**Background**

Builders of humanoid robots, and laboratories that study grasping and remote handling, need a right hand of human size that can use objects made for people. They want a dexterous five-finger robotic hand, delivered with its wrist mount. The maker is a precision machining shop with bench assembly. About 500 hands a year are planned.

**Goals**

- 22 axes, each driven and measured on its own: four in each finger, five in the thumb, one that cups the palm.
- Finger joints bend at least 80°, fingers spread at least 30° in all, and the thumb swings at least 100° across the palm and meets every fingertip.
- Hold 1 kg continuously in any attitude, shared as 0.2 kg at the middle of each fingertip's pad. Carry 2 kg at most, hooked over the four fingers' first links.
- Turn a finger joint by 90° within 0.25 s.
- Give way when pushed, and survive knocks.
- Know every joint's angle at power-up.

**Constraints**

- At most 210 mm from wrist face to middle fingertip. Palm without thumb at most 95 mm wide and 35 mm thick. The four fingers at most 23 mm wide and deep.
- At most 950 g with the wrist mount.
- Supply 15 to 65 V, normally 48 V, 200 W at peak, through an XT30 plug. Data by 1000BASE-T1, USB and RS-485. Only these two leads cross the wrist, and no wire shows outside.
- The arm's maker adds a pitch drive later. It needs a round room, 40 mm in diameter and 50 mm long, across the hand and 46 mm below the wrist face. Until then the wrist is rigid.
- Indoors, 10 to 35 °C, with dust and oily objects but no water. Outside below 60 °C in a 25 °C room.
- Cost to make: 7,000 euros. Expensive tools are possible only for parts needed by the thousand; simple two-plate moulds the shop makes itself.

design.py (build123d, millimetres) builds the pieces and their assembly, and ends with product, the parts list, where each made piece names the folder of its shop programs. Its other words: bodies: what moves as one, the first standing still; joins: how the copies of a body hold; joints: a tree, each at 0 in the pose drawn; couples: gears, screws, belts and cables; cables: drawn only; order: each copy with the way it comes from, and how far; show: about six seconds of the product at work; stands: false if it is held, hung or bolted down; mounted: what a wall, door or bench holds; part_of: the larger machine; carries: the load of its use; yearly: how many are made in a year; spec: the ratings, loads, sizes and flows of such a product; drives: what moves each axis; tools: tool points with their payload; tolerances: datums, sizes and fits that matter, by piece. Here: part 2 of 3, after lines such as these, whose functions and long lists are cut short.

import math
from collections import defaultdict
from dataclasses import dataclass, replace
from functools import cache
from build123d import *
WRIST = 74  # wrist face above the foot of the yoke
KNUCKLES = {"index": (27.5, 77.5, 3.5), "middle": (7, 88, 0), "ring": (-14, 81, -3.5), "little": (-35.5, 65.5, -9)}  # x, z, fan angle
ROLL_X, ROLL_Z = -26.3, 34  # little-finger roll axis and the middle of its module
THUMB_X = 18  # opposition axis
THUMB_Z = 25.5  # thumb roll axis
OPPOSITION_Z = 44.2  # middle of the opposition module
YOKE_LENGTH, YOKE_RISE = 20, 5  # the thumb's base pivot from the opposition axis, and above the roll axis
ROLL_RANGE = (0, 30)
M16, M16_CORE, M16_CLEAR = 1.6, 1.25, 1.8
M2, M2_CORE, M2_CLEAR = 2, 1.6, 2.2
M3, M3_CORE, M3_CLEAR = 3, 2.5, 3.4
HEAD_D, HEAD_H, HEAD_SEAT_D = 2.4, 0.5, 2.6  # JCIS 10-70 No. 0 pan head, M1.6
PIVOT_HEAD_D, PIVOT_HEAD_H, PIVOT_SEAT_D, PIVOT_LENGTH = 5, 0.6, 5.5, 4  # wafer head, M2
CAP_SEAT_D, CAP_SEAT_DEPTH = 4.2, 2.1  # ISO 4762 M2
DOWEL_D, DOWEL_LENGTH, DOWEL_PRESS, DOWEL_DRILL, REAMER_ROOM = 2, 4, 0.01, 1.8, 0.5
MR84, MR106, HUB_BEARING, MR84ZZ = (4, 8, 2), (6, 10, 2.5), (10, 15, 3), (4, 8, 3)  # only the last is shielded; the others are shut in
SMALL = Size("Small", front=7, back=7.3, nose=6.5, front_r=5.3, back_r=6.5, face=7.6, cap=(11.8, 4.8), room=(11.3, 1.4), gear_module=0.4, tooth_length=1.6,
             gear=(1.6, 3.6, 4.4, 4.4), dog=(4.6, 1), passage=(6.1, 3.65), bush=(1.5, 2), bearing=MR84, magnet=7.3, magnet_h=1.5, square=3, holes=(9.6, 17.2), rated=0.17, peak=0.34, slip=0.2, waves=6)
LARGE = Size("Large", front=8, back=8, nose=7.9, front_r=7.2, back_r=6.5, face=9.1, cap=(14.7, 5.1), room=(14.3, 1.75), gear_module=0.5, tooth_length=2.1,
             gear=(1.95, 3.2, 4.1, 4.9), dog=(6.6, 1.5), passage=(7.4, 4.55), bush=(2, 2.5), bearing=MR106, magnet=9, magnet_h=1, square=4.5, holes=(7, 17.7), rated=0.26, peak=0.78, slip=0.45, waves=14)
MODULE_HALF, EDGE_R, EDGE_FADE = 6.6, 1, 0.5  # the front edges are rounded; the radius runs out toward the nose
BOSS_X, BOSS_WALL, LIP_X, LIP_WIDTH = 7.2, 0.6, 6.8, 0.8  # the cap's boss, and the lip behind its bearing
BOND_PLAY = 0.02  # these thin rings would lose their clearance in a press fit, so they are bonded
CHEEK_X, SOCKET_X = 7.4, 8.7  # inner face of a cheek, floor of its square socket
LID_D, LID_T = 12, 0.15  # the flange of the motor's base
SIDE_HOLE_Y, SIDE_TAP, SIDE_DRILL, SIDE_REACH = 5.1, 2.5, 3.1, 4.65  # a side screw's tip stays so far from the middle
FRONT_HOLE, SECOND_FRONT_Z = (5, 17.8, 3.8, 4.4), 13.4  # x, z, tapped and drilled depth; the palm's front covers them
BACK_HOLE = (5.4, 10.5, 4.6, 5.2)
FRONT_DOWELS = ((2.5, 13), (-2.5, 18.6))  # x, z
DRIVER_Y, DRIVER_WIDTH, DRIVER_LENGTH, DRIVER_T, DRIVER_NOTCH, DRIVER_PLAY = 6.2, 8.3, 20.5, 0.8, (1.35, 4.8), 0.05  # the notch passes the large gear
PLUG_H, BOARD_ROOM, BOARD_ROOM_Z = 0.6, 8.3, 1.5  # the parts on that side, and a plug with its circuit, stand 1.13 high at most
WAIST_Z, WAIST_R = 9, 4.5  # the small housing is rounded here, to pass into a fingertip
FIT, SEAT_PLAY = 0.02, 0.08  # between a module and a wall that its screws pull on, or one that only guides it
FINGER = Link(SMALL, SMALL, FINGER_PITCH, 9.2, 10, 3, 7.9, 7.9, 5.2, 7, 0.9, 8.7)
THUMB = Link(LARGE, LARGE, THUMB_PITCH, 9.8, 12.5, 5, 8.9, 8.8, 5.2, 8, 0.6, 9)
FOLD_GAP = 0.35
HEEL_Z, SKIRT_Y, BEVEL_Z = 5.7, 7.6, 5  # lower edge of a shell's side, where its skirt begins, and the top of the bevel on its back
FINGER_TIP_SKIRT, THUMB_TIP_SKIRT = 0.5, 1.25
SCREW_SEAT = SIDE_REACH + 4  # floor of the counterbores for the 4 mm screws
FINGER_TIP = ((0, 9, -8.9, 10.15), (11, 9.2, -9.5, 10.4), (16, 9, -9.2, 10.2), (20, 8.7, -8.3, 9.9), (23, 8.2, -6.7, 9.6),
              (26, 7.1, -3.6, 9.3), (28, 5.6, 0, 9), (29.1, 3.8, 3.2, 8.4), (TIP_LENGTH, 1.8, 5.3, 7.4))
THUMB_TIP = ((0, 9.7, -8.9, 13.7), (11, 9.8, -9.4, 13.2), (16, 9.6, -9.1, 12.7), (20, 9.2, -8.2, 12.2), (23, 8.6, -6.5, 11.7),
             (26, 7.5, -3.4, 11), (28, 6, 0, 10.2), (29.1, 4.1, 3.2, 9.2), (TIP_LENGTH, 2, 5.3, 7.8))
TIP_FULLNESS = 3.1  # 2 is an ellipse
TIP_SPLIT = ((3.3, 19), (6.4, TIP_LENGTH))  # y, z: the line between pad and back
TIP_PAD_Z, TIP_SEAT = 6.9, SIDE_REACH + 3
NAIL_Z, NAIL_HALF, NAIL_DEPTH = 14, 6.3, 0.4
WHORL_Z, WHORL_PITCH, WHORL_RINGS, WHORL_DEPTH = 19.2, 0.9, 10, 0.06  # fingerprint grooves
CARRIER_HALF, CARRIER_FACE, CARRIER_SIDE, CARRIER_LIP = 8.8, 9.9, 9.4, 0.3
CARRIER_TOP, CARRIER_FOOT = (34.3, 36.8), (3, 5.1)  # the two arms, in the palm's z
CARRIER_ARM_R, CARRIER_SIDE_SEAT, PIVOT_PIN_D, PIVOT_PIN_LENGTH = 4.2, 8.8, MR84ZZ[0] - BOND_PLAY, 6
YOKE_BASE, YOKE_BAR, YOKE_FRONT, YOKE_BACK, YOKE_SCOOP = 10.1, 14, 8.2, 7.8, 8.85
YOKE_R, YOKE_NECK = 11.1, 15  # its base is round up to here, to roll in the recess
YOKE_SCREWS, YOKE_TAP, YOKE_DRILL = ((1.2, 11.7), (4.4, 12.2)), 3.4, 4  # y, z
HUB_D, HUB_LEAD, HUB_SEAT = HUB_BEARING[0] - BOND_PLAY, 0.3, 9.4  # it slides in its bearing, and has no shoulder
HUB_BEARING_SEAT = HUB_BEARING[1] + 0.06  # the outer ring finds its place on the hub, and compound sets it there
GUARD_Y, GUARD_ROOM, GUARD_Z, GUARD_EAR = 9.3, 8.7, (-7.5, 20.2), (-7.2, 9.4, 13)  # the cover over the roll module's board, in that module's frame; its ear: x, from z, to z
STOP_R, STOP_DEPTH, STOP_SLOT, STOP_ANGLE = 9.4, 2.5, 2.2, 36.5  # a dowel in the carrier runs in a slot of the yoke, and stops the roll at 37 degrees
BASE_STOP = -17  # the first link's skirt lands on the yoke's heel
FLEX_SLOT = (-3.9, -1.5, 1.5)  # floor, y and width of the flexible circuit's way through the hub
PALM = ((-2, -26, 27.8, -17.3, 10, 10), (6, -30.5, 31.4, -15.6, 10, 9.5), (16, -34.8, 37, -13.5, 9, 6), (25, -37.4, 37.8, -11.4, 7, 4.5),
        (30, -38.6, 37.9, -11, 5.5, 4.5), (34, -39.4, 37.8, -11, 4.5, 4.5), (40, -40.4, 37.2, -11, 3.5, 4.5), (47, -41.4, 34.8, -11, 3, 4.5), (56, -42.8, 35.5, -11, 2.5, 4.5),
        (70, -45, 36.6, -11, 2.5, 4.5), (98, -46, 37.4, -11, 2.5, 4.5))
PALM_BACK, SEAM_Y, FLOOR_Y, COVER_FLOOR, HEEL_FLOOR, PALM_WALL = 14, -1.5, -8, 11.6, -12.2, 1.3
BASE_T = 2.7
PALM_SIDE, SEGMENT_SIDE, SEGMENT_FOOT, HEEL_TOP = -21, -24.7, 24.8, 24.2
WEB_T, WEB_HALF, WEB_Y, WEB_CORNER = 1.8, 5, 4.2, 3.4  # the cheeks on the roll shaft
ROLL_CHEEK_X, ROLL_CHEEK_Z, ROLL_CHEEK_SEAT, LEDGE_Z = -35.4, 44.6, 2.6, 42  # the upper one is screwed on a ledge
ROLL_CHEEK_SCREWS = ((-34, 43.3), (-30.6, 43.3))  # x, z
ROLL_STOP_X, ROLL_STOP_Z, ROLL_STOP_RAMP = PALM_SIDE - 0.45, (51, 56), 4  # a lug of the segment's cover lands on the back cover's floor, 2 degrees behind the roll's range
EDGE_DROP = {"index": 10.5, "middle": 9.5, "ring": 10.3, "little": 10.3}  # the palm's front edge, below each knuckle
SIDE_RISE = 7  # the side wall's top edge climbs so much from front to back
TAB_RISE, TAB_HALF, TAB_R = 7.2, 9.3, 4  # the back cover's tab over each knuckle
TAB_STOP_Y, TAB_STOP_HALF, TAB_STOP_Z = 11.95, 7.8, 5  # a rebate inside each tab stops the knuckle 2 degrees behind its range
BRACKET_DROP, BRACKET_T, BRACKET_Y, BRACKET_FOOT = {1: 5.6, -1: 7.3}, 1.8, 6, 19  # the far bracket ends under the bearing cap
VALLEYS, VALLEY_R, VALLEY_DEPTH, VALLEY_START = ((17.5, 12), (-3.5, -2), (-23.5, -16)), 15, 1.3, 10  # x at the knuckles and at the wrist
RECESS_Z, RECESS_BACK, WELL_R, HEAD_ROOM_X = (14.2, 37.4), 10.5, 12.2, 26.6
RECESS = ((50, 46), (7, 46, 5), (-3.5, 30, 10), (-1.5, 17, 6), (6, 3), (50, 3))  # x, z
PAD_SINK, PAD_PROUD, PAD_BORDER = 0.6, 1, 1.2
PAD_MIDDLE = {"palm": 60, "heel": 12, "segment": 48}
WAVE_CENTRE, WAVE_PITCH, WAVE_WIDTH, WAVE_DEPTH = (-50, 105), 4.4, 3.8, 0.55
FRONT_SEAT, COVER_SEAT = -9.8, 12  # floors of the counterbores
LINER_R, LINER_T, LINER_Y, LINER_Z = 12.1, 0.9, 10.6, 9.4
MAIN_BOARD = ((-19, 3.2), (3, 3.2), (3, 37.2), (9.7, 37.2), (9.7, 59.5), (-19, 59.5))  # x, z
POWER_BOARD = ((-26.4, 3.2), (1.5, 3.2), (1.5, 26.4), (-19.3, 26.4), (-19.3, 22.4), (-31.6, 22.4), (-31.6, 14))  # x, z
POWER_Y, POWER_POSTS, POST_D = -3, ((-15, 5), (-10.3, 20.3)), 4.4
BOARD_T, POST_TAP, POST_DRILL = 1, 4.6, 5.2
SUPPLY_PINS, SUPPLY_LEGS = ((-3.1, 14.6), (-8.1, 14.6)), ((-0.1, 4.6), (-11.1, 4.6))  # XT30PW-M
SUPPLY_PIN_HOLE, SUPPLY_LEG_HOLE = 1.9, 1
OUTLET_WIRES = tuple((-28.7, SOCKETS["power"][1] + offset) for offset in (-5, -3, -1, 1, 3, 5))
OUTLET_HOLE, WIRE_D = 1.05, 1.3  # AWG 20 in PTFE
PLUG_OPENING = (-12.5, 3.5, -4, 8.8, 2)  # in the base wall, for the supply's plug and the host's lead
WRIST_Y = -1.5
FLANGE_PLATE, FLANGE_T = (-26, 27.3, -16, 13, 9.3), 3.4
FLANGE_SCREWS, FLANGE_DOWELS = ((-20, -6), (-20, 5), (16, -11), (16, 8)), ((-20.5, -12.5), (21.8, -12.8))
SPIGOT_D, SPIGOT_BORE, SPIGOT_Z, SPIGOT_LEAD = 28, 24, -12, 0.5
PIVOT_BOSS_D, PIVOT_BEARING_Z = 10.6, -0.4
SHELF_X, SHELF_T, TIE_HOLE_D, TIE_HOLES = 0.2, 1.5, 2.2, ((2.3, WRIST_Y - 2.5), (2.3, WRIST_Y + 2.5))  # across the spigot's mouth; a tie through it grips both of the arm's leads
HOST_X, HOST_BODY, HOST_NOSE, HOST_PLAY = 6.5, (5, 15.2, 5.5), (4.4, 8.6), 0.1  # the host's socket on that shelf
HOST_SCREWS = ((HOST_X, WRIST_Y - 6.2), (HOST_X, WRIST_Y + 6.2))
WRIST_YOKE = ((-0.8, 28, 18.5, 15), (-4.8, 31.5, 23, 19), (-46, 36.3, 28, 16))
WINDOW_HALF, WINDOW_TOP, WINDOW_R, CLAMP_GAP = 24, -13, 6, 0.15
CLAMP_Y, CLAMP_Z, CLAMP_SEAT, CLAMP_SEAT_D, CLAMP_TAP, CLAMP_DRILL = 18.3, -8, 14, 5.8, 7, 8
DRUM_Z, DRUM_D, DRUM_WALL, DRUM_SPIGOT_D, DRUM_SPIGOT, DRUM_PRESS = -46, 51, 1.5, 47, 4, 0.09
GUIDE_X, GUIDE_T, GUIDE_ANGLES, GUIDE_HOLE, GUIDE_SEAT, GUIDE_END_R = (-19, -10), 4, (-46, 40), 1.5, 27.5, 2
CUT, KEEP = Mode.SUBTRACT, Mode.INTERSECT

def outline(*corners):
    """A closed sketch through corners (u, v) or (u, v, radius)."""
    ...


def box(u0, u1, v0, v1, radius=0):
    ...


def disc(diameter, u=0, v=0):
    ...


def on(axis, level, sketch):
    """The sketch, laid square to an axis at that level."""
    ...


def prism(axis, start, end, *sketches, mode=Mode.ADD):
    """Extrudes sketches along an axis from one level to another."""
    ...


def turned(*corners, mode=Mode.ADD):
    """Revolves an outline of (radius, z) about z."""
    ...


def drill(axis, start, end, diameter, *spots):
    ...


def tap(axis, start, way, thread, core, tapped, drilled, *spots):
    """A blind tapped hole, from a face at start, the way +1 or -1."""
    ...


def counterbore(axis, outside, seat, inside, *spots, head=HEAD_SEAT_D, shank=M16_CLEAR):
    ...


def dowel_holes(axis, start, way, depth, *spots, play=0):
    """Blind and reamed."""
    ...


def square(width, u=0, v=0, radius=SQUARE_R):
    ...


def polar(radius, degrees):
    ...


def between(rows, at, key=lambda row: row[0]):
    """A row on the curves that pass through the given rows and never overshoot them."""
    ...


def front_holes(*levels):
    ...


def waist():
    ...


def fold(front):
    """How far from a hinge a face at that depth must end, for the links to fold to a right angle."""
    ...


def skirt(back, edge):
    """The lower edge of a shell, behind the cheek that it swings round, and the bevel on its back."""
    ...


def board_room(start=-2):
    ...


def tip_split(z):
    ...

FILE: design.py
@cache
def tip_body(rows, seam, inset=0):
    """The smooth solid that a fingertip's pad and back are cut from. Its sections start at the angle seam, on the side that is cut away."""
    def run(row):  # grows evenly along the outline
        return row[0] + row[2] - row[1]

    def full(value):
        return math.copysign(abs(round(value, 9)) ** (2 / TIP_FULLNESS), value)

    sections, count = [], 14
    for share in (k / (count - 1) for k in range(count)):
        z, half, front, back = between(rows, run(rows[0]) + (run(rows[-1]) - run(rows[0])) * share, run)
        widest = min(TIP_SPLIT[0][0] - 0.6 + 3.6 * share ** 3, back - 1)
        points = [Vector((half - inset) * full(c), widest + ((back - widest if s > 0 else widest - front) - inset) * full(s), z - inset * share ** 2)
                  for c, s in (polar(1, seam + angle) for angle in (0, 8, 22, 45, 68, 82, 90, 98, 112, 135, 158, 172, 180, 188, 202, 225, 248, 262, 270, 278, 292, 315, 338, 352))]
        sections.append(Wire([Edge.make_spline(points, periodic=True, parameters=list(range(len(points) + 1)))]))
    return Solid.make_loft(sections)


def tip_back(rows, side, edge):
    """The back of a fingertip, with its nail; the screws are on the given side."""
    (y0, z0), (y1, z1) = TIP_SPLIT
    back = rows[0][3]
    with BuildPart(mode=Mode.PRIVATE) as nail:
        prism("Y", y1 + 0.6, 20, box(-NAIL_HALF, NAIL_HALF, NAIL_Z, 40, 3.5))
        add(tip_body(rows, -90, NAIL_DEPTH), mode=CUT)
    with BuildPart() as part:
        add(tip_body(rows, -90))
        prism("X", -12, 12, outline((y0, HEEL_Z - 0.4), *skirt(back + 0.3, edge)[1:], (back + 2, BEVEL_Z), (back + 2, z1 + 1), (tip_split(z1 + 1), z1 + 1), (y0, z0)), mode=KEEP)
        add(nail.part, mode=CUT)
        prism("Y", 0, SMALL.back + 0.05, box(-MODULE_HALF - FIT, MODULE_HALF + FIT, -5, SMALL.tail + 1.7, 1.5), mode=CUT)
        prism("Y", 0, FINGER.room, box(-MODULE_HALF - FIT, MODULE_HALF + FIT, -5, 6, 1.5), mode=CUT)
        prism("Y", 0, BOARD_ROOM, board_room(BOARD_ROOM_Z), mode=CUT)
        counterbore("X", side * 12, side * TIP_SEAT, 0, *((SIDE_HOLE_Y, z) for z in SMALL.holes))
    return part.part


def make_fingertip_back():
    return tip_back(FINGER_TIP, -1, FINGER_TIP_SKIRT)


def make_thumb_tip_back():
    return tip_back(THUMB_TIP, 1, THUMB_TIP_SKIRT)


def whorl(rows):
    """The fingerprint: rings of shallow V section, laid on the pad's face."""
    skin, rings = max(tip_body(rows, 90).faces(), key=lambda face: face.area), []
    centre = Vector(0, 3, WHORL_Z - 3)

    def loop(radius, height):
        points = []
        for angle in range(0, 360, 15):
            u, v = polar(math.degrees(radius / 12), angle)
            ray = Vector(0, -1, 0).rotate(Axis.Z, u).rotate(Axis.X, -v - 15)
            spot = max((hit[0] for hit in skin.find_intersection_points(Axis(centre, ray))), key=lambda hit: (hit - centre).dot(ray))
            points.append(spot + ray * height)
        return Edge.make_spline(points, periodic=True, parameters=list(range(len(points) + 1)))

    for k in range(1, WHORL_RINGS + 1):
        r, half = k * WHORL_PITCH, 0.48 * WHORL_PITCH
        loops = [loop(r, -WHORL_DEPTH), loop(r + half, 0.03), loop(r, 0.5), loop(r - half, 0.03)]
        rings.append(Solid(Shell([Face.make_surface_from_curves(a, b) for a, b in zip(loops, loops[1:] + loops[:1])])).fix())
    return rings


def tip_pad_side():
    (y0, z0), (_, z1) = TIP_SPLIT
    return outline((y0, HEEL_Z + 0.3), (y0, z0), (tip_split(z1 + 1), z1 + 1), (-12, z1 + 1), (-12, fold(12) + 2.2), (FOLD_GAP - TIP_PAD_Z, TIP_PAD_Z))


@cache
def tip_blank(rows):
    with BuildPart(mode=Mode.PRIVATE) as part:
        add(tip_body(rows, 90))
        add(whorl(rows), mode=CUT)
        prism("X", -12, 12, tip_pad_side(), mode=KEEP)
    return part.part


def tip_rooms():
    """(low z, high z, section) of the pocket for the module."""
    return (0, WAIST_Z, box(-MODULE_HALF, MODULE_HALF, -SMALL.front, 12)), (WAIST_Z, SMALL.tail + LID_T, waist())


def tip_pad(rows):
    """Fingerprint rings outside, a pocket for the module inside."""
    with BuildPart() as part:
        add(tip_blank(rows))
        for room in tip_rooms():
            prism("Z", *room, mode=CUT)
    return part.part


def make_fingertip_pad():
    return tip_pad(FINGER_TIP)


def make_thumb_tip_pad():
    return tip_pad(THUMB_TIP)


def make_thumb_carrier():
    """Hangs on the opposition shaft and holds the roll module, tail down; the thumb points toward -y. The origin lies where the two axes cross."""
    (top0, top1), (foot0, foot1) = ([z - THUMB_Z for z in arm] for arm in (CARRIER_TOP, CARRIER_FOOT))
    arm = outline((-CARRIER_ARM_R, -MODULE_HALF), (CARRIER_ARM_R, -MODULE_HALF), (CARRIER_ARM_R, CARRIER_ARM_R, CARRIER_ARM_R), (-CARRIER_ARM_R, CARRIER_ARM_R, CARRIER_ARM_R))
    x, z = FRONT_HOLE[:2]
    with BuildPart() as part:
        prism("Y", -CARRIER_FACE, -MODULE_HALF, outline((-CARRIER_SIDE, foot1 + 0.4), (-CARRIER_ARM_R, foot0), (CARRIER_ARM_R, foot0), (LARGE.back - 0.6, foot0 + 3.2),
                                                        (LARGE.back - 0.6, -CARRIER_HALF - 1, 3), (CARRIER_HALF, 1 - CARRIER_HALF, 3), (CARRIER_HALF, top1, 4), (-CARRIER_SIDE, top1, 4)))
        prism("Y", -CARRIER_FACE, -SCREW_SEAT + 0.6, box(-12, 12, foot0, -CARRIER_HALF - 1), mode=CUT)  # thinner inside the heel
        prism("Y", -CARRIER_FACE, -MODULE_HALF - 0.6, box(-12, 0.8 - CARRIER_SIDE, foot0 - 3, -CARRIER_HALF - 1, 1.5), mode=CUT)
        prism("X", -CARRIER_SIDE, -LARGE.front, box(-MODULE_HALF, x + 1.5, foot1 + 0.4, -6))
        prism("Z", top0, top1, arm)
        prism("Z", foot0, foot1, arm)
        drill("Y", -CARRIER_FACE, -MODULE_HALF - CARRIER_LIP, HUB_BEARING_SEAT, (0, 0))
        drill("Y", -CARRIER_FACE, -MODULE_HALF, HUB_BEARING[1] - 1.5, (0, 0))
        prism("Z", top1, top1 - SOCKET_X + CHEEK_X, square(LARGE.square), mode=CUT)
        drill("Z", top1, top0, M2_CLEAR, (0, 0))
        drill("Z", foot0, foot1, PIVOT_PIN_D + BOND_PLAY, (0, 0))
        dowel_holes("Y", -CARRIER_FACE, 1, STOP_DEPTH, (0, STOP_R))
        counterbore("Y", -CARRIER_FACE, -TIP_SEAT, -MODULE_HALF, (SIDE_HOLE_Y, -LARGE.holes[1]))
        counterbore("X", -CARRIER_SIDE, -CARRIER_SIDE_SEAT, -LARGE.front, (-x, -z), (x, -z))
    return part.part


def guard_room():
    """Seen from the board: the hollow over its parts, open toward the coil and toward the carrier's upper arm."""
    half, end = DRIVER_WIDTH / 2, GUARD_Z[1] - 0.8
    return outline((-10, -10), (half, -10), (half, end, 1.5), (-half, end, 1.5), (-half, GUARD_EAR[1] - 1.5, 1), (-10, GUARD_EAR[1] - 1.5))


def guard_section():
    """Its corner toward the palm's back stays inside the circle that the module sweeps."""
    return outline((GUARD_EAR[0], LARGE.back), (MODULE_HALF - 0.3, LARGE.back), (MODULE_HALF - 0.3, LARGE.back + 0.25), (DRIVER_WIDTH / 2 + 0.4, GUARD_Y), (GUARD_EAR[0], GUARD_Y))


def make_roll_board_cover():
    """Shuts the roll module's driver board and its plugs off from the recess. A screw holds it, and its edge lies against the carrier."""
    with BuildPart() as part:
        prism("Z", *GUARD_Z, guard_section())
        prism("Y", LARGE.back, GUARD_Y, box(-12, -MODULE_HALF + SEAT_PLAY, -12, GUARD_EAR[1], 1.5), box(-12, -DRIVER_WIDTH / 2 - 0.8, GUARD_EAR[2], 25, 1.6), mode=CUT)
        prism("Y", LARGE.back, GUARD_ROOM, guard_room(), mode=CUT)
        drill("Y", LARGE.back, GUARD_Y, M16_CLEAR, (-BACK_HOLE[0], BACK_HOLE[1]))
    return part.part


def yoke_cheek():
    r, y = THUMB.cheek_r, -YOKE_RISE
    return outline((-YOKE_FRONT, YOKE_BASE), (YOKE_BACK, YOKE_BASE), (YOKE_BACK, YOKE_BAR, 1), (y + r, YOKE_BAR, 1.5), (y + r, YOKE_LENGTH + r, r), (y - r, YOKE_LENGTH + r, r),
                   (y - r, YOKE_BAR + 3.5, 3), (-YOKE_FRONT, YOKE_BAR + 0.6, 3))


def round_yoke_base():
    turned((YOKE_R, YOKE_BASE), (YOKE_R, YOKE_NECK, 2), (YOKE_R + 5, YOKE_NECK + 5), (YOKE_R + 5, YOKE_BASE), mode=CUT)


def yoke_bar():
    """Seen from the side: the bar between the cheeks, and the heel on it, whose top is the first link's skirt at its stop."""
    slope = math.radians(BASE_STOP)
    heel = [(y, YOKE_LENGTH + THUMB.skirt / math.cos(slope) + (y + YOKE_RISE) * math.tan(slope)) for y in (YOKE_BACK, 0)]
    return outline((-YOKE_FRONT, YOKE_BASE), (YOKE_BACK, YOKE_BASE), *heel, (-YOKE_FRONT, YOKE_BAR)) - disc(2 * YOKE_SCOOP, -YOKE_RISE, YOKE_LENGTH)


def stop_slot():
    ends = [polar(STOP_R, side * STOP_ANGLE - 90) for side in (-1, 1)]
    arc = (disc(2 * STOP_R + STOP_SLOT) - disc(2 * STOP_R - STOP_SLOT)) & outline((0, 0), *((2 * x, 2 * y) for x, y in ends))
    return arc + [disc(STOP_SLOT, *end) for end in ends]


def flex_slot():
    _, y, width = FLEX_SLOT
    return box(y - width / 2, y + width / 2, CHEEK_X - 1, YOKE_BAR)


def make_thumb_yoke():
    """A hub on the roll shaft, a round base and the far cheek; z is the roll axis."""
    with BuildPart() as part:
        prism("X", -CHEEK_X, CHEEK_X, yoke_bar())
        prism("X", CHEEK_X, THUMB.half, yoke_cheek())
        round_yoke_base()
        turned((0, CHEEK_X), (HUB_D / 2 - HUB_LEAD, CHEEK_X), (HUB_D / 2, CHEEK_X + HUB_LEAD), (HUB_D / 2, YOKE_BASE), (0, YOKE_BASE))
        prism("Z", CHEEK_X, SOCKET_X, square(LARGE.square), mode=CUT)
        prism("Z", YOKE_BASE, YOKE_BAR, stop_slot(), mode=CUT)
        prism("X", -CHEEK_X, FLEX_SLOT[0], flex_slot(), mode=CUT)
        counterbore("Z", YOKE_LENGTH, HUB_SEAT, 0, (0, 0), head=PIVOT_SEAT_D, shank=M2_CLEAR)
        prism("X", CHEEK_X, SOCKET_X, square(LARGE.square, -YOKE_RISE, YOKE_LENGTH), mode=CUT)
        tap("X", -CHEEK_X, 1, M16, M16_CORE, YOKE_TAP, YOKE_DRILL, *YOKE_SCREWS)
    return part.part


def make_thumb_yoke_cheek():
    """The near cheek, which closes the yoke."""
    with BuildPart() as part:
        prism("X", -THUMB.half, -CHEEK_X, yoke_cheek())
        round_yoke_base()
        prism("X", -CHEEK_X, -SOCKET_X, square(LARGE.square, -YOKE_RISE, YOKE_LENGTH), mode=CUT)
        counterbore("X", -THUMB.half, -FINGER.half, 0, (-YOKE_RISE, YOKE_LENGTH), head=PIVOT_SEAT_D, shank=M2_CLEAR)
        counterbore("X", -THUMB.half, -SCREW_SEAT, 0, *YOKE_SCREWS)
    return part.part


# ================================================================ palm
# The palm's pieces are drawn in the hand's frame, with the wrist face at z = 0.
def at_knuckle(finger, across, along, *radius):
    """(x, z) of a point given from a knuckle, across and along its finger."""
    x, z, fan = KNUCKLES[finger]
    s, c = math.sin(math.radians(fan)), math.cos(math.radians(fan))
    return (x + across * c + along * s, z - across * s + along * c, *radius)


def knuckle_box(finger, x0, x1, z0, z1, radius=0):
    return outline(*(at_knuckle(finger, x, z, radius) for x, z in ((x0, z0), (x1, z0), (x1, z1), (x0, z1))))


def palm_row(z):
    return between(PALM, z)[1:]


@cache
def palm_body(inset=0):
    """The smooth solid that frame, covers and pads are cut from."""
    sections = []
    for z in range(PALM[0][0], PALM[-1][0] + 1, 4):
        x0, x1, front, front_r, back_r = palm_row(z)
        x0, x1, front, back, front_r, back_r = x0 + inset, x1 - inset, front + inset, PALM_BACK - inset, front_r - inset, back_r - inset
        sections.append(on("Z", z, outline((x0, front, front_r), (x1, front, front_r), (x1, back, back_r), (x0, back, back_r))).outer_wire())
    return Solid.make_loft(sections)


def inside(side, z, inset=PALM_WALL):
    """x of the wall's inside on the little finger's side (0) or the thumb's (1)."""
    return palm_row(z)[side] + (-inset if side else inset)


def main_side(gap=0):
    """Seen from the front: all of the palm but the little finger's segment."""
    return outline((-60, 0), (60, 0), (60, 110), (PALM_SIDE - gap, 110), (PALM_SIDE - gap, HEEL_TOP + gap, 2 - gap), (-60, HEEL_TOP + gap))


def segment_side():
    return box(-60, SEGMENT_SIDE, SEGMENT_FOOT, 110)


def above_edge():
    """Seen from the front: all above the palm's stepped edge."""
    ring, middle, index = (-EDGE_DROP[f] for f in ("ring", "middle", "index"))
    step = MODULE_HALF + BRACKET_T
    return outline(at_knuckle("ring", -12, ring), at_knuckle("ring", 11.6, ring, 3), at_knuckle("middle", -step, middle, 1.5), at_knuckle("middle", step, middle, 1.5),
                   at_knuckle("index", -10.2, index, 3), at_knuckle("index", 16, index), (45, 110), (-26, 110))

def side_slope(finger):
    """Seen from the side: all above a side wall's sloping top edge, and in front of the cover's tab."""
    z = at_knuckle(finger, 9 if finger == "index" else -7, -EDGE_DROP[finger])[1]
    return outline((-20, z), (FLOOR_Y - 2, z), (COVER_FLOOR - 2, z + SIDE_RISE), (COVER_FLOOR, z + SIDE_RISE + 3), (COVER_FLOOR, 110), (-20, 110))


def on_knuckle(finger, *spots):
    """(x, z) in the palm of spots (x, z) on a knuckle module."""
    return [at_knuckle(finger, -x, -z) for x, z in spots]


def front_screws(finger):
    """Two rows, so that a grasp asks 110 N of a screw at most."""
    return on_knuckle(finger, *front_holes(FRONT_HOLE[1], SECOND_FRONT_Z))


def on_opposition(*spots):
    """(x, z) in the palm of spots (x, z) on the opposition module."""
    return [(THUMB_X - z, OPPOSITION_Z + x) for x, z in spots]


def on_roll(*spots):
    return [(ROLL_X + z, ROLL_Z - x) for x, z in spots]


COVER_POSTS, SEGMENT_POSTS = (("index", 1), ("middle", -1), ("ring", -1)), (("little", -1), ("little", 1))
COVER_SCREWS, SEGMENT_SCREWS = ([at_knuckle(finger, side * BACK_HOLE[0], -BACK_HOLE[1]) for finger, side in row] for row in (COVER_POSTS, SEGMENT_POSTS))
FRAME_SCREWS = front_screws("index") + front_screws("middle") + front_screws("ring")
FRAME_SCREWS += on_opposition(*front_holes(FRONT_HOLE[1])) + on_roll(*front_holes(FRONT_HOLE[1], SECOND_FRONT_Z))
FRAME_DOWELS = on_opposition(*FRONT_DOWELS) + on_roll(*FRONT_DOWELS) + [spot for finger in ("index", "middle", "ring") for spot in on_knuckle(finger, *FRONT_DOWELS)]
SEGMENT_DOWELS = on_knuckle("little", *FRONT_DOWELS)
BOARD_SCREWS = [spot for place in (on_opposition, on_roll) for side in (-1, 1) for spot in place((side * BACK_HOLE[0], BACK_HOLE[1]))]


@cache
def thumb_recess():
    """The opening for the thumb, with a bevelled rim below, above and behind."""
    (low, high), edge = RECESS_Z, WELL_R + 0.8
    side = THUMB_X + edge
    with BuildPart(mode=Mode.PRIVATE) as rear_rim:
        prism("X", side - 1.5, 50, box(-1, 20, -10, 60))
        loft([on("X", side - 1.5, box(-30, RECESS_BACK - 0.4, low + 1.4, high - 0.4, 4)), on("X", side + 10.5, box(-30, RECESS_BACK + 2.1, low - 21.6, high + 15, 15))], ruled=True, mode=CUT)
        prism("X", 0, THUMB_X + WELL_R, box(-30, 30, -10, 60), mode=CUT)
    with BuildPart() as part:
        prism("Y", -30, RECESS_BACK, outline(*RECESS))
        prism("X", THUMB_X + WELL_R, 41, box(0, 20, 3, 46))
        add(rear_rim.part, mode=CUT)
        loft([on("Z", low, outline((-20, -edge), (side, -edge, edge - 0.1), (side, 30), (-20, 30))),
              on("Z", 2, outline((-20, -48), (side + 6, -15.5, 16), (side + 6, 30), (-20, 30)))], ruled=True, mode=CUT)
        loft([on("Z", high, outline((-20, FLOOR_Y - 0.8), (30, FLOOR_Y - 0.8, 7), (30, 30), (-20, 30))),
              on("Z", 47, outline((-20, -11.9), (37.5, -11.9, 3), (37.5, 30), (-20, 30)))], ruled=True, mode=CUT)
    return part.part


def thumb_side_wall(wall):
    """Corners of the hollow on the thumb's side, from the wrist: the well, the opposition module's head, the index finger's seat."""
    well, high = THUMB_X + WELL_R, RECESS_Z[1]
    return (well, 6.5, 2), (well, high, 2), (HEAD_ROOM_X, high), (HEAD_ROOM_X, 50), (inside(1, 55, wall), 55, 2), (inside(1, 98, wall), 98)


def palm_room():
    """Seen from the seam: the hollow of frame and cover."""
    return outline((inside(0, BASE_T, 2), BASE_T, 2), (inside(1, BASE_T, 1.6), BASE_T, 2), *thumb_side_wall(PALM_WALL), (PALM_SIDE + 1, 98), (PALM_SIDE + 1, HEEL_TOP - PALM_WALL, 1),
                   (inside(0, HEEL_TOP - PALM_WALL, 1.8), HEEL_TOP - PALM_WALL, 2), (inside(0, 14, 1.9), 14, 2))


def heel_room():
    """Seen from the seam: where the frame is hollowed further, for the power board's parts and the thumb's base."""
    return outline((-8.2, BASE_T, 3), (40, BASE_T), (40, 17), (0, 17), (0, 12), (-8.2, 12, 3)) & palm_room()


def posts(*screws):
    """Seen from the seam: the cover's posts on the knuckle modules, each lengthened outward."""
    x, z = BACK_HOLE[:2]
    return [knuckle_box(finger, side * (x - 1.7), side * (x + 6), -z - 1.7, -z + 1.7, 1.6) for finger, side in screws]


def post_web():
    """Ties the power board's lower post to the wall."""
    x, z = POWER_POSTS[0]
    return box(x - POST_D / 2, x + POST_D / 2, BASE_T, z)


def base_openings():
    """Seen from the wrist: room in the base wall for the plugs and for the thumb's lower bearing."""
    return box(*PLUG_OPENING), box(THUMB_X - 5.5, THUMB_X + 5.5, -5.5, 5.5, 2)


def roll_window(foot):
    return box(ROLL_X - 1.3, PALM_SIDE + 3, foot, ROLL_Z + CHEEK_X)


def palm_pad_outline():
    drop = {f: -EDGE_DROP[f] - PAD_BORDER for f in EDGE_DROP}
    step = MODULE_HALF + BRACKET_T - PAD_BORDER
    return outline((PALM_SIDE + PAD_BORDER, 27, 2), (-4.6, 27, 2), (-3.4, 32.5, 6), (6.4, 45.2, 5), (34, 45.2, 3), at_knuckle("index", 8, drop["index"], 3), at_knuckle("index", -11.4, drop["index"], 4),
                   at_knuckle("middle", step, drop["middle"], 2), at_knuckle("middle", -step, drop["middle"], 2), at_knuckle("ring", 12.8, drop["ring"], 4),
                   (PALM_SIDE + PAD_BORDER, at_knuckle("ring", -5, drop["ring"])[1], 2))


def heel_pad_outline():
    return outline((-24.6, PAD_BORDER, 1.2), (26.6, PAD_BORDER, 1.2), (27.8, 5, 1.2), (14, 7.6, 20), (-2.4, 14.6, 6), (-4.4, HEEL_TOP - PAD_BORDER, 2), (-34.2, HEEL_TOP - PAD_BORDER, 2), (-32.2, 14, 20))


def segment_pad_outline():
    drop = -EDGE_DROP["little"] - PAD_BORDER
    right = ROLL_X - 1.3 - 0.8
    return outline((-35.4, SEGMENT_FOOT + PAD_BORDER, 1.5), (right, SEGMENT_FOOT + PAD_BORDER, 1.5), (right + 0.9, at_knuckle("little", 7, drop)[1], 1.5),
                   at_knuckle("little", -7.4, drop, 1.5), (-38.6, 38, 20))


def pad_recess(*outlines):
    with BuildPart(mode=Mode.PRIVATE) as part:
        prism("Y", -30, FLOOR_Y, *outlines)
        add(palm_body(PAD_SINK), mode=CUT)
    return part.part


def brackets(finger, *sides):
    """The ribs that hold a knuckle module on the given sides."""
    wall = MODULE_HALF + SEAT_PLAY
    return [knuckle_box(finger, side * wall, side * (wall + thick), -BRACKET_FOOT, -BRACKET_DROP[side]) for side, thick in sides]


def make_palm_frame():
    """The front half of the palm: it carries the modules, the power board and the pads."""
    wall, ribs = MODULE_HALF + SEAT_PLAY, FLOOR_Y + 4
    with BuildPart(mode=Mode.PRIVATE) as hollow:
        prism("Y", FLOOR_Y, 0, palm_room())
        prism("Y", HEEL_FLOOR, 0, heel_room())
        prism("Z", 0, RECESS_Z[0] + 4, box(THUMB_X, 50, -30, 0) - disc(2 * WELL_R, THUMB_X, 0), mode=CUT)
    with BuildPart() as part:
        add(palm_body())
        prism("Y", -30, SEAM_Y, main_side() - above_edge(), mode=KEEP)
        add(hollow.part, mode=CUT)
        add(thumb_recess(), mode=CUT)
        prism("Y", FLOOR_Y, 0, roll_window(HEEL_TOP), mode=CUT)
        prism("Y", FLOOR_Y, BRACKET_Y, *brackets("index", (-1, BRACKET_T)), *brackets("middle", (-1, BRACKET_T), (1, BRACKET_T)), *brackets("ring", (1, BRACKET_T)))
        prism("Y", FLOOR_Y, BRACKET_Y, knuckle_box("index", wall, wall + 1.2, -13, -BRACKET_DROP[1]))
        prism("Y", FLOOR_Y, SEAM_Y, knuckle_box("index", wall, wall + 1.9, -BRACKET_FOOT, -EDGE_DROP["index"]))
        prism("Y", FLOOR_Y, 0, knuckle_box("ring", -wall, wall, -LARGE.tail - 2, 0, 1.5), mode=CUT)
        prism("Y", FLOOR_Y, ribs, box(THUMB_X - LARGE.tail, THUMB_X, OPPOSITION_Z + wall + 0.8, OPPOSITION_Z + wall + 2.3))
        prism("Y", FLOOR_Y, POWER_Y, *(disc(POST_D, *post) for post in POWER_POSTS), post_web())
        tap("Y", POWER_Y, -1, M16, M16_CORE, POST_TAP, POST_DRILL, *POWER_POSTS)
        add(pad_recess(palm_pad_outline(), heel_pad_outline()), mode=CUT)
        counterbore("Y", -20, FRONT_SEAT, FLOOR_Y, *FRAME_SCREWS)
        drill("Y", -20, FLOOR_Y, DOWEL_D, *FRAME_DOWELS)
        dowel_holes("Z", 0, 1, DOWEL_LENGTH / 2, *FLANGE_DOWELS)
        prism("Z", -1, BASE_T, *base_openings(), mode=CUT)
        drill("Z", 0, BASE_T, M2, *(spot for spot in FLANGE_SCREWS if spot[1] < SEAM_Y))
    return part.part


def valleys(*which):
    """The hollows between the ridges on the back; they fade toward the wrist."""
    cutters = []
    for top, foot in which:
        start = Vector(foot, PALM_BACK + VALLEY_R, VALLEY_START)
        way = Vector(top, PALM_BACK + VALLEY_R - VALLEY_DEPTH, 80) - start
        cutters.append(Solid.make_cylinder(VALLEY_R, 110, Plane(start - way.normalized() * 10, z_dir=way)))
    return cutters


def above_tabs():
    """Seen from the back: all above the cover's three tabs."""
    rise, half = TAB_RISE, TAB_HALF
    return outline(at_knuckle("ring", -12, rise), at_knuckle("ring", 11.4, rise, 2), at_knuckle("middle", -half, rise, TAB_R), at_knuckle("middle", half, rise, TAB_R),
                   at_knuckle("index", -11.4, rise, 3), at_knuckle("index", 8.6, rise, TAB_R), at_knuckle("index", 12, rise - 16), (50, 70), (50, 110), (-30, 110))


def tab_stops(*fingers):
    """Seen from the seam: the rebates on which the knuckles land."""
    return [knuckle_box(finger, -TAB_STOP_HALF, TAB_STOP_HALF, TAB_STOP_Z, TAB_RISE + 3, 1.6) for finger in fingers]


def make_back_cover():
    wall = MODULE_HALF + SEAT_PLAY
    with BuildPart(mode=Mode.PRIVATE) as hollow:
        prism("Y", SEAM_Y, LARGE.back, palm_room())
        prism("Y", SEAM_Y, COVER_FLOOR, outline((-23, BASE_T, 3), (24, BASE_T, 3), (THUMB_X + WELL_R, 14, 2), *thumb_side_wall(2.2)[1:],
                                                (PALM_SIDE + 1, 98), (PALM_SIDE + 1, HEEL_TOP - PALM_WALL, 1), (-33, HEEL_TOP - PALM_WALL, 3)))
        prism("X", 20, 50, side_slope("index"))
        prism("Y", SEAM_Y, COVER_FLOOR, knuckle_box("ring", -12, 0, -EDGE_DROP["ring"], 20), knuckle_box("ring", -wall - 0.1, 0, -LARGE.tail - 2, 0, 1.5))
        prism("Y", SEAM_Y, BRACKET_Y + 0.3, knuckle_box("index", 0, wall + 1.4, -15, 0, 1.5))
        prism("Y", SEAM_Y, LARGE.back + 0.2, roll_window(HEEL_TOP))
        prism("Y", LARGE.back, TAB_STOP_Y, *tab_stops("index", "middle", "ring"))
        prism("Y", LARGE.back, COVER_FLOOR, *posts(*COVER_POSTS), mode=CUT)
    with BuildPart() as part:
        add(palm_body())
        prism("Y", SEAM_Y, 20, main_side() - above_tabs(), mode=KEEP)
        add(valleys(*VALLEYS), mode=CUT)
        add(hollow.part, mode=CUT)
        add(thumb_recess(), mode=CUT)
        counterbore("Y", 20, COVER_SEAT, LARGE.back, *COVER_SCREWS)
        prism("Z", -1, BASE_T, *base_openings(), mode=CUT)
        drill("Z", 0, BASE_T, M2, *(spot for spot in FLANGE_SCREWS if spot[1] > SEAM_Y))
    return part.part


def segment_room():
    """Seen from the seam: the room round the roll module's head, and the knuckle module's seat."""
    wall = MODULE_HALF + SEAT_PLAY
    return box(ROLL_X - 9, 0, ROLL_Z - CHEEK_X, LEDGE_Z, 2), knuckle_box("little", -wall, wall, -LARGE.tail - 1.6, 10, 1.5)


def roll_cheek(bevel_end, *outer_side):
    """Seen along the roll axis: a cheek, with the y at which its bevel toward the palm ends, and the corners of its side toward the little finger."""
    return outline((ROLL_X + WEB_CORNER, -WEB_Y), (ROLL_X + WEB_HALF, bevel_end), (ROLL_X + WEB_HALF, WEB_Y), *outer_side)


def make_segment_frame():
    """The little finger's part of the palm, with the lower cheek on the roll shaft and a ledge for the upper one."""
    foot = ROLL_Z - CHEEK_X
    with BuildPart(mode=Mode.PRIVATE) as neighbour:
        prism("Y", -30, 10, main_side(gap=0.2))
    with BuildPart() as part:
        add(palm_body())
        prism("Y", -30, SEAM_Y, segment_side() - knuckle_box("little", -20, 20, -EDGE_DROP["little"], 60), mode=KEEP)
        prism("Y", FLOOR_Y, SEAM_Y, *brackets("little", (1, 1)))
        add(neighbour.part.rotate(Axis((ROLL_X, 0, 0), (0, 0, 1)), -ROLL_RANGE[1]), mode=CUT)  # room for the palm at the end of the roll
        prism("Y", FLOOR_Y, 20, *segment_room(), mode=CUT)
        prism("Y", FLOOR_Y - 0.75, 20, segment_room()[0], mode=CUT)
        prism("Y", -20, 20, roll_window(foot), mode=CUT)
        prism("Z", foot, foot - WEB_T, roll_cheek(SEAM_Y, (ROLL_X - WEB_HALF, WEB_Y), (ROLL_X - WEB_HALF, -WEB_Y)))
        prism("Z", foot, foot - WEB_T, square(LARGE.square, ROLL_X, 0), mode=CUT)
        prism("Y", -WEB_Y, 20, box(ROLL_CHEEK_X - 1.6, 0, ROLL_Z + 4, ROLL_CHEEK_Z + 1.5, 1.5), mode=CUT)
        prism("Y", FLOOR_Y, -WEB_Y, box(ROLL_CHEEK_X, ROLL_X - 2, LEDGE_Z + 1, ROLL_CHEEK_Z))
        tap("Y", -WEB_Y, -1, M16, M16_CORE, *FRONT_HOLE[2:], *ROLL_CHEEK_SCREWS)
        add(pad_recess(segment_pad_outline()), mode=CUT)
        counterbore("Y", -20, FRONT_SEAT, FLOOR_Y, *front_screws("little"))
        drill("Y", -20, FLOOR_Y, DOWEL_D, *SEGMENT_DOWELS)
    return part.part


def make_segment_cheek():
    """Closes the segment over the upper end of the roll shaft. It is bevelled up to the shaft's level, to swing clear of the palm's side wall."""
    shoulder = ROLL_CHEEK_SCREWS[1][0] + HEAD_SEAT_D / 2 + 0.1
    with BuildPart() as part:
        prism("Z", ROLL_Z + CHEEK_X, ROLL_CHEEK_Z, roll_cheek(0, (shoulder + 0.8, WEB_Y), (shoulder, ROLL_CHEEK_SEAT), (ROLL_CHEEK_X, ROLL_CHEEK_SEAT), (ROLL_CHEEK_X, -WEB_Y)))
        prism("Z", ROLL_Z + CHEEK_X, ROLL_Z + SOCKET_X, square(LARGE.square, ROLL_X, 0), mode=CUT)
        drill("Y", -WEB_Y, ROLL_CHEEK_SEAT, M16_CLEAR, *ROLL_CHEEK_SCREWS)
    return part.part


def make_segment_cover():
    rise, half, (low, high) = TAB_RISE, TAB_HALF, ROLL_STOP_Z
    lug = (SEGMENT_SIDE, low - ROLL_STOP_RAMP, 4), (ROLL_STOP_X, low, 2), (ROLL_STOP_X, high, 2), (SEGMENT_SIDE, high + ROLL_STOP_RAMP, 4)
    tab = outline((-60, SEGMENT_FOOT), (SEGMENT_SIDE, SEGMENT_FOOT), *lug, at_knuckle("little", half, rise, TAB_R), at_knuckle("little", -8.4, rise, TAB_R),
                  at_knuckle("little", -12, -10), (-60, 50))
    with BuildPart(mode=Mode.PRIVATE) as hollow:
        prism("X", -60, 0, side_slope("little"))
        prism("Y", SEAM_Y, COVER_FLOOR - 1.4, outline((ROLL_X - 9, ROLL_Z - CHEEK_X, 2), (0, ROLL_Z - CHEEK_X), (0, 70), at_knuckle("little", -MODULE_HALF - 0.1, 5),
                                                      at_knuckle("little", -MODULE_HALF - 0.1, -LARGE.tail - 1.6, 1.5), (ROLL_X - 9, ROLL_Z + CHEEK_X, 2)))
        prism("Y", SEAM_Y, COVER_FLOOR, knuckle_box("little", -5.5, 20, -8.5, 20, 1.5))
        prism("Y", LARGE.back, TAB_STOP_Y, *tab_stops("little"))
        prism("Y", SEAM_Y, BRACKET_DROP[-1], knuckle_box("little", -12, 0, -BRACKET_DROP[-1], 20))
        prism("Y", SEAM_Y, WEB_Y + 0.2, box(ROLL_X - WEB_HALF - 0.2, 0, SEGMENT_FOOT - 2, ROLL_Z))
        prism("Y", LARGE.back, COVER_FLOOR, *posts(*SEGMENT_POSTS), mode=CUT)
    with BuildPart() as part:
        add(palm_body())
        prism("Y", SEAM_Y, 20, tab, mode=KEEP)
        add(valleys(VALLEYS[2]), mode=CUT)
        add(hollow.part, mode=CUT)
        counterbore("Y", 20, COVER_SEAT, LARGE.back, *SEGMENT_SCREWS)
    return part.part


def pad_blank(sketch, z):
    """A palm pad's outside, with waves that run round a point outside the palm, beyond the little finger's knuckle; z is the height of the pad's middle."""
    slope = (palm_row(z + 4)[2] - palm_row(z - 4)[2]) / 8
    centre = Vector(WAVE_CENTRE[0], palm_row(z)[2] - PAD_PROUD + slope * (WAVE_CENTRE[1] - z), WAVE_CENTRE[1])
    face = Plane(centre, x_dir=(1, 0, 0), z_dir=(0, -1, slope))
    radius = ((WAVE_WIDTH / 2) ** 2 + WAVE_DEPTH ** 2) / (2 * WAVE_DEPTH)
    reach = [math.dist(WAVE_CENTRE, (v.X, v.Y)) for v in sketch.vertices()]
    waves = [face * on("Y", 0, disc(2 * radius, k * WAVE_PITCH, radius - WAVE_DEPTH) & box(k * WAVE_PITCH - 2.15, k * WAVE_PITCH + 2.15, -1, 1))
             for k in range(int(min(reach) / WAVE_PITCH) + 1, int(max(reach) / WAVE_PITCH))]
    with BuildPart(mode=Mode.PRIVATE) as part:
        prism("Y", -30, FLOOR_Y, sketch)
        add(palm_body(-PAD_PROUD), mode=KEEP)
        revolve(waves, Axis(centre, face.z_dir), -90, mode=CUT)
    return part.part


def palm_pad(sketch, z):
    with BuildPart() as part:
        add(pad_blank(sketch, z))
        add(palm_body(PAD_SINK), mode=CUT)
    return part.part


def make_palm_pad():
    return palm_pad(palm_pad_outline(), PAD_MIDDLE["palm"])


def make_heel_pad():
    return palm_pad(heel_pad_outline(), PAD_MIDDLE["heel"])


def make_segment_pad():
    return palm_pad(segment_pad_outline(), PAD_MIDDLE["segment"])


def make_recess_liner():
    """Shuts the boards off from the thumb's recess."""
    def wall(out):
        x, end = THUMB_X - LINER_R - out, THUMB_X + WELL_R - 0.2
        return outline((-3.4 - 1.9 * out, FLOOR_Y), (x, 0.55 * out - 2, 5 + out), (x, LINER_Y + out, 9 + out), (end, LINER_Y + out), (end, FLOOR_Y))

    with BuildPart() as part:
        prism("Z", LINER_Z, CARRIER_TOP[1], wall(LINER_T) - wall(0))
        prism("Y", 0, 20, outline((26.5, LINER_Z), (31, LINER_Z), (31, LINER_Z + 8)), outline((28, CARRIER_TOP[1]), (31, CARRIER_TOP[1]), (31, CARRIER_TOP[1] - 3)), mode=CUT)
    return part.part


def on_board(*spots):
    """A board's x is the hand's mirrored, as its parts face the back cover."""
    return [(-x, z) for x, z in spots]


def make_main_board():
    """Lies on the backs of the opposition module and of the little finger's roll module."""
    with BuildPart() as part:
        prism("Z", 0, BOARD_T, outline(*((*corner, 1) for corner in on_board(*MAIN_BOARD))))
        drill("Z", 0, BOARD_T, M16_CLEAR, *on_board(*BOARD_SCREWS))
    return part.part


def make_power_board():
    with BuildPart() as part:
        prism("Z", 0, BOARD_T, outline(*((*corner, 1) for corner in on_board(*POWER_BOARD))))
        for diameter, spots in ((M16_CLEAR, POWER_POSTS), (SUPPLY_PIN_HOLE, SUPPLY_PINS), (SUPPLY_LEG_HOLE, SUPPLY_LEGS), (OUTLET_HOLE, OUTLET_WIRES)):
            drill("Z", 0, BOARD_T, diameter, *on_board(*spots))
    return part.part


def make_tile(width, length, thickness):
    """A converter's chip or transistor, or the thermal pad that leads their heat into the frame."""
    with BuildPart() as part:
        prism("Y", 0, -thickness, box(-width / 2, width / 2, -length / 2, length / 2))
    return part.part


# ================================================================ wrist
def host_outline(size, play=0, radius=1):
    x, y = size[0] / 2 + play, size[1] / 2 + play
    return box(HOST_X - x, HOST_X + x, WRIST_Y - y, WRIST_Y + y, radius)


def make_host_socket():
    """Stands on the flange's shelf, with its mouth in the spigot's end."""
    seat = SPIGOT_Z + SHELF_T
    with BuildPart() as part:
        prism("Z", seat, seat + HOST_BODY[2], host_outline(HOST_BODY))
        prism("Z", SPIGOT_Z, seat, host_outline(HOST_NOSE))
        prism("Z", SPIGOT_Z, seat + 2, host_outline(HOST_NOSE, -0.5, 0.5), mode=CUT)
        drill("Z", seat, seat + HOST_BODY[2], M16, *HOST_SCREWS)
    return part.part


def supply_opening():
    """The half of the spigot's mouth that the shelf leaves open."""
    mouth = disc(SPIGOT_BORE - 0.4, 0, WRIST_Y) & box(-SPIGOT_D, SHELF_X, -SPIGOT_D, SPIGOT_D)
    return mouth.faces()[0].fillet_2d(2, [corner for corner in mouth.vertices() if abs(corner.X - SHELF_X) < 0.01])


def make_wrist_flange():
    """Ties frame and cover together, and carries the thumb's lower bearing and the host's socket. The supply's plug passes through its spigot."""
    with BuildPart() as part:
        prism("Z", -FLANGE_T, 0, box(*FLANGE_PLATE))
        prism("Z", SPIGOT_Z, -FLANGE_T, disc(SPIGOT_D, 0, WRIST_Y))
        chamfer(part.edges().group_by(Axis.Z)[0], SPIGOT_LEAD)
        drill("Z", SPIGOT_Z + SHELF_T, 0, SPIGOT_BORE, (0, WRIST_Y))
        prism("Z", SPIGOT_Z, SPIGOT_Z + SHELF_T, supply_opening(), host_outline(HOST_NOSE, HOST_PLAY), mode=CUT)
        drill("Z", SPIGOT_Z, SPIGOT_Z + SHELF_T, M16_CLEAR, *HOST_SCREWS)
        drill("Z", SPIGOT_Z, SPIGOT_Z + SHELF_T, TIE_HOLE_D, *TIE_HOLES)
        prism("Z", 0, PIVOT_BEARING_Z + MR84ZZ[2], disc(PIVOT_BOSS_D, THUMB_X, 0))
        drill("Z", PIVOT_BEARING_Z, 5, MR84ZZ[1] + BOND_PLAY, (THUMB_X, 0))
        drill("Z", -1.5, 5, MR84ZZ[1] - 2 * LIP_WIDTH, (THUMB_X, 0))
        counterbore("Z", -FLANGE_T, CAP_SEAT_DEPTH - FLANGE_T, 0, *FLANGE_SCREWS, head=CAP_SEAT_D, shank=M2_CLEAR)
        drill("Z", -FLANGE_T, 0, DOWEL_D + BOND_PLAY, *FLANGE_DOWELS)
    return part.part


def wrist_yoke(side):
    """Half of the arm's wrist: it clamps the hand's spigot above, and the drum below."""
    sections = [on("Z", z, box(-half, half, WRIST_Y - depth, WRIST_Y + depth, radius)) for z, half, depth, radius in WRIST_YOKE]
    _, half, depth, radius = WRIST_YOKE[-1]
    screws = [(WRIST_Y + way * CLAMP_Y, CLAMP_Z) for way in (-1, 1)]
    x0, x1, y0, y1, corner = FLANGE_PLATE
    with BuildPart() as part:
        loft(sections, ruled=True)
        revolve(on("Z", DRUM_Z, box(-half, half, WRIST_Y - depth, WRIST_Y + depth, radius) & box(-50, 50, WRIST_Y, 50)), Axis((0, WRIST_Y, DRUM_Z), (1, 0, 0)), -180)
        prism("Y", -40, 40, box(side * CLAMP_GAP, side * 50, -WRIST, 0), mode=KEEP)
        prism("Y", -40, 40, box(-WINDOW_HALF, WINDOW_HALF, -2 * WRIST, WINDOW_TOP, WINDOW_R), mode=CUT)
        prism("Z", -FLANGE_T, 0, box(x0 - 0.2, x1 + 0.2, y0 - 0.2, y1 + 0.2, corner + 0.2), mode=CUT)
        drill("Z", 0, WINDOW_TOP, SPIGOT_D, (0, WRIST_Y))
        drill("X", 0, side * (WINDOW_HALF + DRUM_SPIGOT + 0.3), DRUM_SPIGOT_D - DRUM_PRESS, (WRIST_Y, DRUM_Z))
        if side > 0:
            counterbore("X", 50, CLAMP_SEAT, 0, *screws, head=CLAMP_SEAT_D, shank=M3_CLEAR)
        else:
            tap("X", -CLAMP_GAP, -1, M3, M3_CORE, CLAMP_TAP, CLAMP_DRILL, *screws)
    return part.part


def make_wrist_yoke_near():
    return wrist_yoke(1)


def make_wrist_yoke_far():
    return wrist_yoke(-1)


def drum_end():
    """(radius, z) from the drum's end over its spigot and shoulder."""
    r, spigot, end = DRUM_D / 2, DRUM_SPIGOT_D / 2, WINDOW_HALF + DRUM_SPIGOT
    return [(spigot - 0.5, end), (spigot, end - 0.5), (spigot, WINDOW_HALF), (r - 1.5, WINDOW_HALF), (r - 1, WINDOW_HALF - 0.5), (r - 1, WINDOW_HALF - 3), (r, WINDOW_HALF - 3)]


def make_wrist_drum():
    """The housing of the arm's pitch drive, held fast and left empty"""
    end = [(DRUM_SPIGOT_D / 2 - DRUM_WALL, WINDOW_HALF + DRUM_SPIGOT), *drum_end()]
    with BuildPart() as part:
        turned(*end, *((r, -z) for r, z in reversed(end)))
        drill("Y", 0, DRUM_D / 2, M16, (0, sum(GUIDE_X) / 2))
    return part.part


def guide_outline():
    r = DRUM_D / 2
    return (disc(2 * (r + GUIDE_T)) - disc(DRUM_D)) & outline((0, 0), *(polar(3 * r, 90 - angle) for angle in GUIDE_ANGLES))


def make_cable_guide():
    """A saddle on the drum; the arm's cable that runs over it is left out"""
    with BuildPart() as part:
        prism("X", *GUIDE_X, guide_outline())
        fillet(part.edges().filter_by(Axis.X).sort_by(lambda edge: math.hypot(edge.center().Y, edge.center().Z))[-2:], GUIDE_END_R)
        drill("X", *GUIDE_X, GUIDE_HOLE, *(polar(DRUM_D / 2 + GUIDE_T / 2, 90 - angle * 0.9) for angle in GUIDE_ANGLES))
        counterbore("Z", DRUM_D, GUIDE_SEAT, 0, (sum(GUIDE_X) / 2, 0))
    return part.part


# ================================================================ where everything stands, and how it goes together
HAND = Pos(0, 0, WRIST)
ALONG_X = Rot(0, 90, 0)  # turns a piece's z onto x
FACING = {"+X": ALONG_X, "-X": Rot(0, -90, 0), "+Y": Rot(-90, 0, 0), "-Y": Rot(90, 0, 0), "+Z": Rot(0, 0, 0), "-Z": Rot(180, 0, 0)}
WAYS = {"+X": (1, 0, 0), "-X": (-1, 0, 0), "+Y": (0, 1, 0), "-Y": (0, -1, 0), "+Z": (0, 0, 1), "-Z": (0, 0, -1)}
# A flexible circuit is 1.2 wide, and has five leaves that are bonded together only at its plugs: two for 12 V, two for ground and one for the bus.
# Each leaf has a single track of 1 x 0.05 rolled copper in its middle, between two 0.02 skins of polyimide.
FLEX_LEAVES, LEAF_T = 5, 0.09
FLEX_T = round(FLEX_LEAVES * LEAF_T, 2)
FLEX_LIFT = FLEX_T / 2 + 0.02
FLEX_X, FLEX_Y = FLEX_LIFT - CHEEK_X, DRIVER_Y + DRIVER_T + PLUG_H + FLEX_LIFT  # where they lie on a cheek, and on a driver board's plug

places, bodies = defaultdict(list), defaultdict(list, palm=[])
joints, joins, couples, drives, cables, groups, tools = [], [], [], [], [], [], []
shafts = {}


def point(frame, *xyz):
    return [round(v, 3) for v in (frame * Pos(*xyz)).position]


def direction(frame, way):
    return [round(v, 5) for v in (frame * Pos(*WAYS.get(way, way))).position - frame.position]


def put(piece, body, place):
    places[piece].append(place)
    bodies[body].append(f"{piece}-{len(places[piece])}")
    return bodies[body][-1]


def step(what, frame=None, way=None, travel=None):
    what = [what] if isinstance(what, str) else what
    return {"put": what, "from": direction(frame, way), "travel": travel} if frame else {"put": what}


def along(what, frame, *moves):
    return {"put": [what], "path": [direction(frame, move) for move in moves]}


def group(name, *steps):
    groups.append({"group": name, "steps": list(steps)})
    return "@" + name


def screws(length, body, frame, way, level, *spots):
    """One step: screws whose heads face that way and bear at that level. A length of None is a pivot screw."""
    piece = f"Screw M1.6x{length}, thread lock" if length else "Pivot screw, thread lock"
    names = [put(piece, body, frame * Pos(on(way[1], level, Vertex(*spot, 0)).center()) * FACING[way]) for spot in spots]
    return step(names, frame, way, (length or PIVOT_LENGTH) + 4)


def hinge(name, parent, child, frame, way, limits=None, angle=0):
    joint = {"name": name, "type": "hinge", "on": parent, "moves": child, "at": point(frame, 0, 0, 0), "axis": direction(frame, way)}
    joints.append(joint | ({"range": [limits[0] - angle, limits[1] - angle]} if limits else {}))


def bearing(kind, outer_body, inner_body, place):
    return [put(f"{kind} outer ring", outer_body, place), put(f"{kind} inner ring", inner_body, place)]


def dowels(body, holder, frame, way, level, *spots):
    """One step: dowels that are pressed into holder from that way, down to that level."""
    names = [put("Dowel", body, frame * Pos(on(way[1], level, Vertex(*spot, 0)).center()) * FACING[way]) for spot in spots]
    joins.extend([name, holder, "press"] for name in names)
    return step(names, frame, way, DOWEL_LENGTH + 2)
